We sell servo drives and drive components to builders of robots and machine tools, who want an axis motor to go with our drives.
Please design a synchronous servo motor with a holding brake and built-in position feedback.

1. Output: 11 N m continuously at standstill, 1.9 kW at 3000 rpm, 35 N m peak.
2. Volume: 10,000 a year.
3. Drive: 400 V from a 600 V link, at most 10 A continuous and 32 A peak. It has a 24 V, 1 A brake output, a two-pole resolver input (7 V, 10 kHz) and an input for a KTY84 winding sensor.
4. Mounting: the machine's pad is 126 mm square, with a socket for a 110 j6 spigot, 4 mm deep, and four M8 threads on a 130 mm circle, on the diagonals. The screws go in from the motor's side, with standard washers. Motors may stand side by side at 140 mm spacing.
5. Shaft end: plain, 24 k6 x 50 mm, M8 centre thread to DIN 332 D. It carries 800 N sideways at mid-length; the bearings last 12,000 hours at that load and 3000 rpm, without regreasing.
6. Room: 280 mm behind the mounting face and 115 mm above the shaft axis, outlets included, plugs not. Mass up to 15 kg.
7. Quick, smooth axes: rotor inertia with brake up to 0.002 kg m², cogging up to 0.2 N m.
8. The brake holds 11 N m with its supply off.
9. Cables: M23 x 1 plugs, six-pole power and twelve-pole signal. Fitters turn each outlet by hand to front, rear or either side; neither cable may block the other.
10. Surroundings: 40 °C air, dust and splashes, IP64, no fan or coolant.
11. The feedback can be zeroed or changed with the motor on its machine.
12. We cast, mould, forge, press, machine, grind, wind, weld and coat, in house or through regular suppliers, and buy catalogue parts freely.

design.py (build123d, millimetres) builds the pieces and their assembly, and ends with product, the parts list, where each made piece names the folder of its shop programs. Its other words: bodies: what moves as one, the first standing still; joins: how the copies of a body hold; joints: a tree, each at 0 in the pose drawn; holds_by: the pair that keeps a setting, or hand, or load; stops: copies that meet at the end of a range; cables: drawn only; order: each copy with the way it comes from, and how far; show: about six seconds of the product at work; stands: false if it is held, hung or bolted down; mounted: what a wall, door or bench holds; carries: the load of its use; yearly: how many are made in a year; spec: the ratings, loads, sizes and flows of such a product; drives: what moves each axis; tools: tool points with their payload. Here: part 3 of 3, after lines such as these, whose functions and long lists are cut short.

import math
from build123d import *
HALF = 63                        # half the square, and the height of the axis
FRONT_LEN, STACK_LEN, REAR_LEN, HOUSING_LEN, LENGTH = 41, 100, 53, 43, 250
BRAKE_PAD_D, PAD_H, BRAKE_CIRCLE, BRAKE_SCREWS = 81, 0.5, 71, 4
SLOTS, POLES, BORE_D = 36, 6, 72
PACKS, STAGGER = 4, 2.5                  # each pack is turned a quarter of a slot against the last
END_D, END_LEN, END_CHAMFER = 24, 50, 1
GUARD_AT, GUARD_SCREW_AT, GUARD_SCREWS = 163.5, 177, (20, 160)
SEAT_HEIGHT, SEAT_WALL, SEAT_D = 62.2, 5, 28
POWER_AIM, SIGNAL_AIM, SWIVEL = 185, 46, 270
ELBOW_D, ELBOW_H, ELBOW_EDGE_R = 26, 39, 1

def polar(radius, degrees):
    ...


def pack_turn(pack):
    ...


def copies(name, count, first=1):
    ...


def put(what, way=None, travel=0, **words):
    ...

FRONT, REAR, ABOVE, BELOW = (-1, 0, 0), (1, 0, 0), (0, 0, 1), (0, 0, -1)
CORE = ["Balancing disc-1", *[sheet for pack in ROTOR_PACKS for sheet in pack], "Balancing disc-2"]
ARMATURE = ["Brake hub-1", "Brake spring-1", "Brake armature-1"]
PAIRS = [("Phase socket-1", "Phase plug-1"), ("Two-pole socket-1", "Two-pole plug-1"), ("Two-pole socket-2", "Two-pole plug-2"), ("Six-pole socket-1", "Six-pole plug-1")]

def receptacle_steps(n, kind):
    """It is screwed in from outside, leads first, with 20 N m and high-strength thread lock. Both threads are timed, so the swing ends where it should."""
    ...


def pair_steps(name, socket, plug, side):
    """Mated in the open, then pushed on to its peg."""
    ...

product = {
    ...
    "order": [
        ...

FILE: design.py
        {"group": "rear end", "steps": [
            put("Rear shield-1"), put("Earth pin-2", FRONT, 10), put("Dowel-1", REAR, 10), *receptacle_steps(1, "Power"), put("Phase socket-1", FRONT, 70),
            put("Earth lug-1", FRONT, 50), put("Earth washer-1", FRONT, 50), put("Earth screw-1", FRONT, 58),
            {"group": "brake", "steps": [put(["Brake body-1", "Brake coil-1"]), put("Lead guard-1", ABOVE, 15),
                                         *[put(f"Guard screw-{k + 1}", (0, *polar(1, a)), 10) for k, a in enumerate(GUARD_SCREWS)]]},
            put("@brake", FRONT, 55), put(copies("Brake screw", BRAKE_SCREWS), REAR, 15), *pair_steps("brake plug", *PAIRS[1], FRONT)]},
        {"group": "rotor", "steps": [
            put("Shaft-1"), put(CORE[0], REAR, 210), put("Core key-1", ABOVE, 30), *[put(f"@pack {p + 1}", REAR, 210) for p in range(PACKS)],
            *[put(f"Magnet-{p * POLES + k + 1}", (0, *polar(1, pack_turn(p) + k * 360 / POLES)), 10) for p in range(PACKS) for k in range(POLES)],
            put(CORE[-1], REAR, 110), put("Rotor band-1", in_place="wound"),
            # the first shim pack is chosen from two depths, both read in the open: the shaft's hub shoulder and the rear end's pole faces, each from the rear bearing's front face
            put("Brake shim-1", REAR, 105), put("Brake key-1", ABOVE, 30), put(ARMATURE, REAR, 105), put("Brake shim-2", REAR, 90), put("Hub circlip-1", REAR, 90),
            put(["Front bearing inner ring-1", "Front bearing outer ring-1"], FRONT, 80), put("Front shaft circlip-1", FRONT, 65),
            # on the bench, away from the stator's pull; then a cranked feeler proves the brake's gap from the open side, with the rotor pushed back by 140 N
            put("@rear end", REAR, 110), put(["Rear bearing inner ring-1", "Rear bearing outer ring-1"], REAR, 60), put("Lock ring-1", REAR, 45), put("Rear shaft circlip-1", REAR, 45)]},
        {"group": "housing", "steps": [put("Resolver housing-1"), *receptacle_steps(2, "Signal")]},
        put("Front shield-1"), put("Front bore circlip-1", REAR, 40), put("Wave spring-1", REAR, 40), put("Earth pin-1", REAR, 10), put("@stator", REAR, 30),
        # The rotor is guided at both ends: the press holds the rear shield by its boss, and a mandrel in the shaft's centre hole runs in a bush in the hub's mouth.
        # Two draw rods lead the stator's plugs straight through their ways in the bulkhead.
        put("@rotor", REAR, 220), put(copies("Tie screw", 4), REAR, 195), put(["Phase grommet-1", "Sensor grommet-1"], REAR, 12), put("Phase plug-1", REAR, 20),
        put("Resolver key-1", ABOVE, 15), put("Resolver rotor-1", REAR, 40), put("Resolver nut-1", REAR, 15),
        put("Housing seal-1", REAR, 55), put("@housing", REAR, 55), put(copies("Housing screw", 4), REAR, 55),
        put("Resolver stator-1", REAR, 40), put("Clamp ring-1", REAR, 15), *pair_steps("sensor plug", *PAIRS[2], REAR), *pair_steps("resolver plug", *PAIRS[3], REAR),
        # The keys bring the resolver within 3 degrees of zero. Direct current from U to V locks the rotor, the stator is turned by its notches until the sine is nil, and then it is clamped.
        put(copies("Clamp screw", 3), REAR, 15),
        put("Cover gasket-1", REAR, 12), put("Cover-1", REAR, 14), put(copies("Cover screw", 4), REAR, 22), put("Rating label-1", ABOVE, 5),
    ],
    "show": [
        {"move": {"power swivel": 360 - POWER_AIM, "signal swivel": -SIGNAL_AIM}, "seconds": 1},
        {"move": {"shaft": 1080}, "seconds": 2},
        {"move": {"shaft": 990}, "seconds": 0.5},
        {"move": {"shaft": 0}, "seconds": 1.5},
        {"move": {"power swivel": 0, "signal swivel": 0}, "seconds": 1},
    ],
    "carries": [{"on": ["Shaft-1"], "newtons": 800}],
    "stands": False,
    "mounted": ["Front shield-1"],
    "spec": {
        "size": [LENGTH + END_LEN, 2 * HALF, HALF + SEAT_HEIGHT + ELBOW_H],
        "grams": 12500,
        "mates": [["Front shield-1", "PCD 130"], ["Shaft-1", "M8"], ["Power barrel-1", "M23x1"], ["Signal barrel-1", "M23x1"]],
        "loads": [{"on": "Shaft-1", "newtons": 800, "way": [0, 0, -1], "at": [-END_LEN / 2, 0, HALF]}, {"joint": "shaft", "newton_metres": 35}],
        "volts": 400, "watts": 1900, "ip": 64,
    },
}
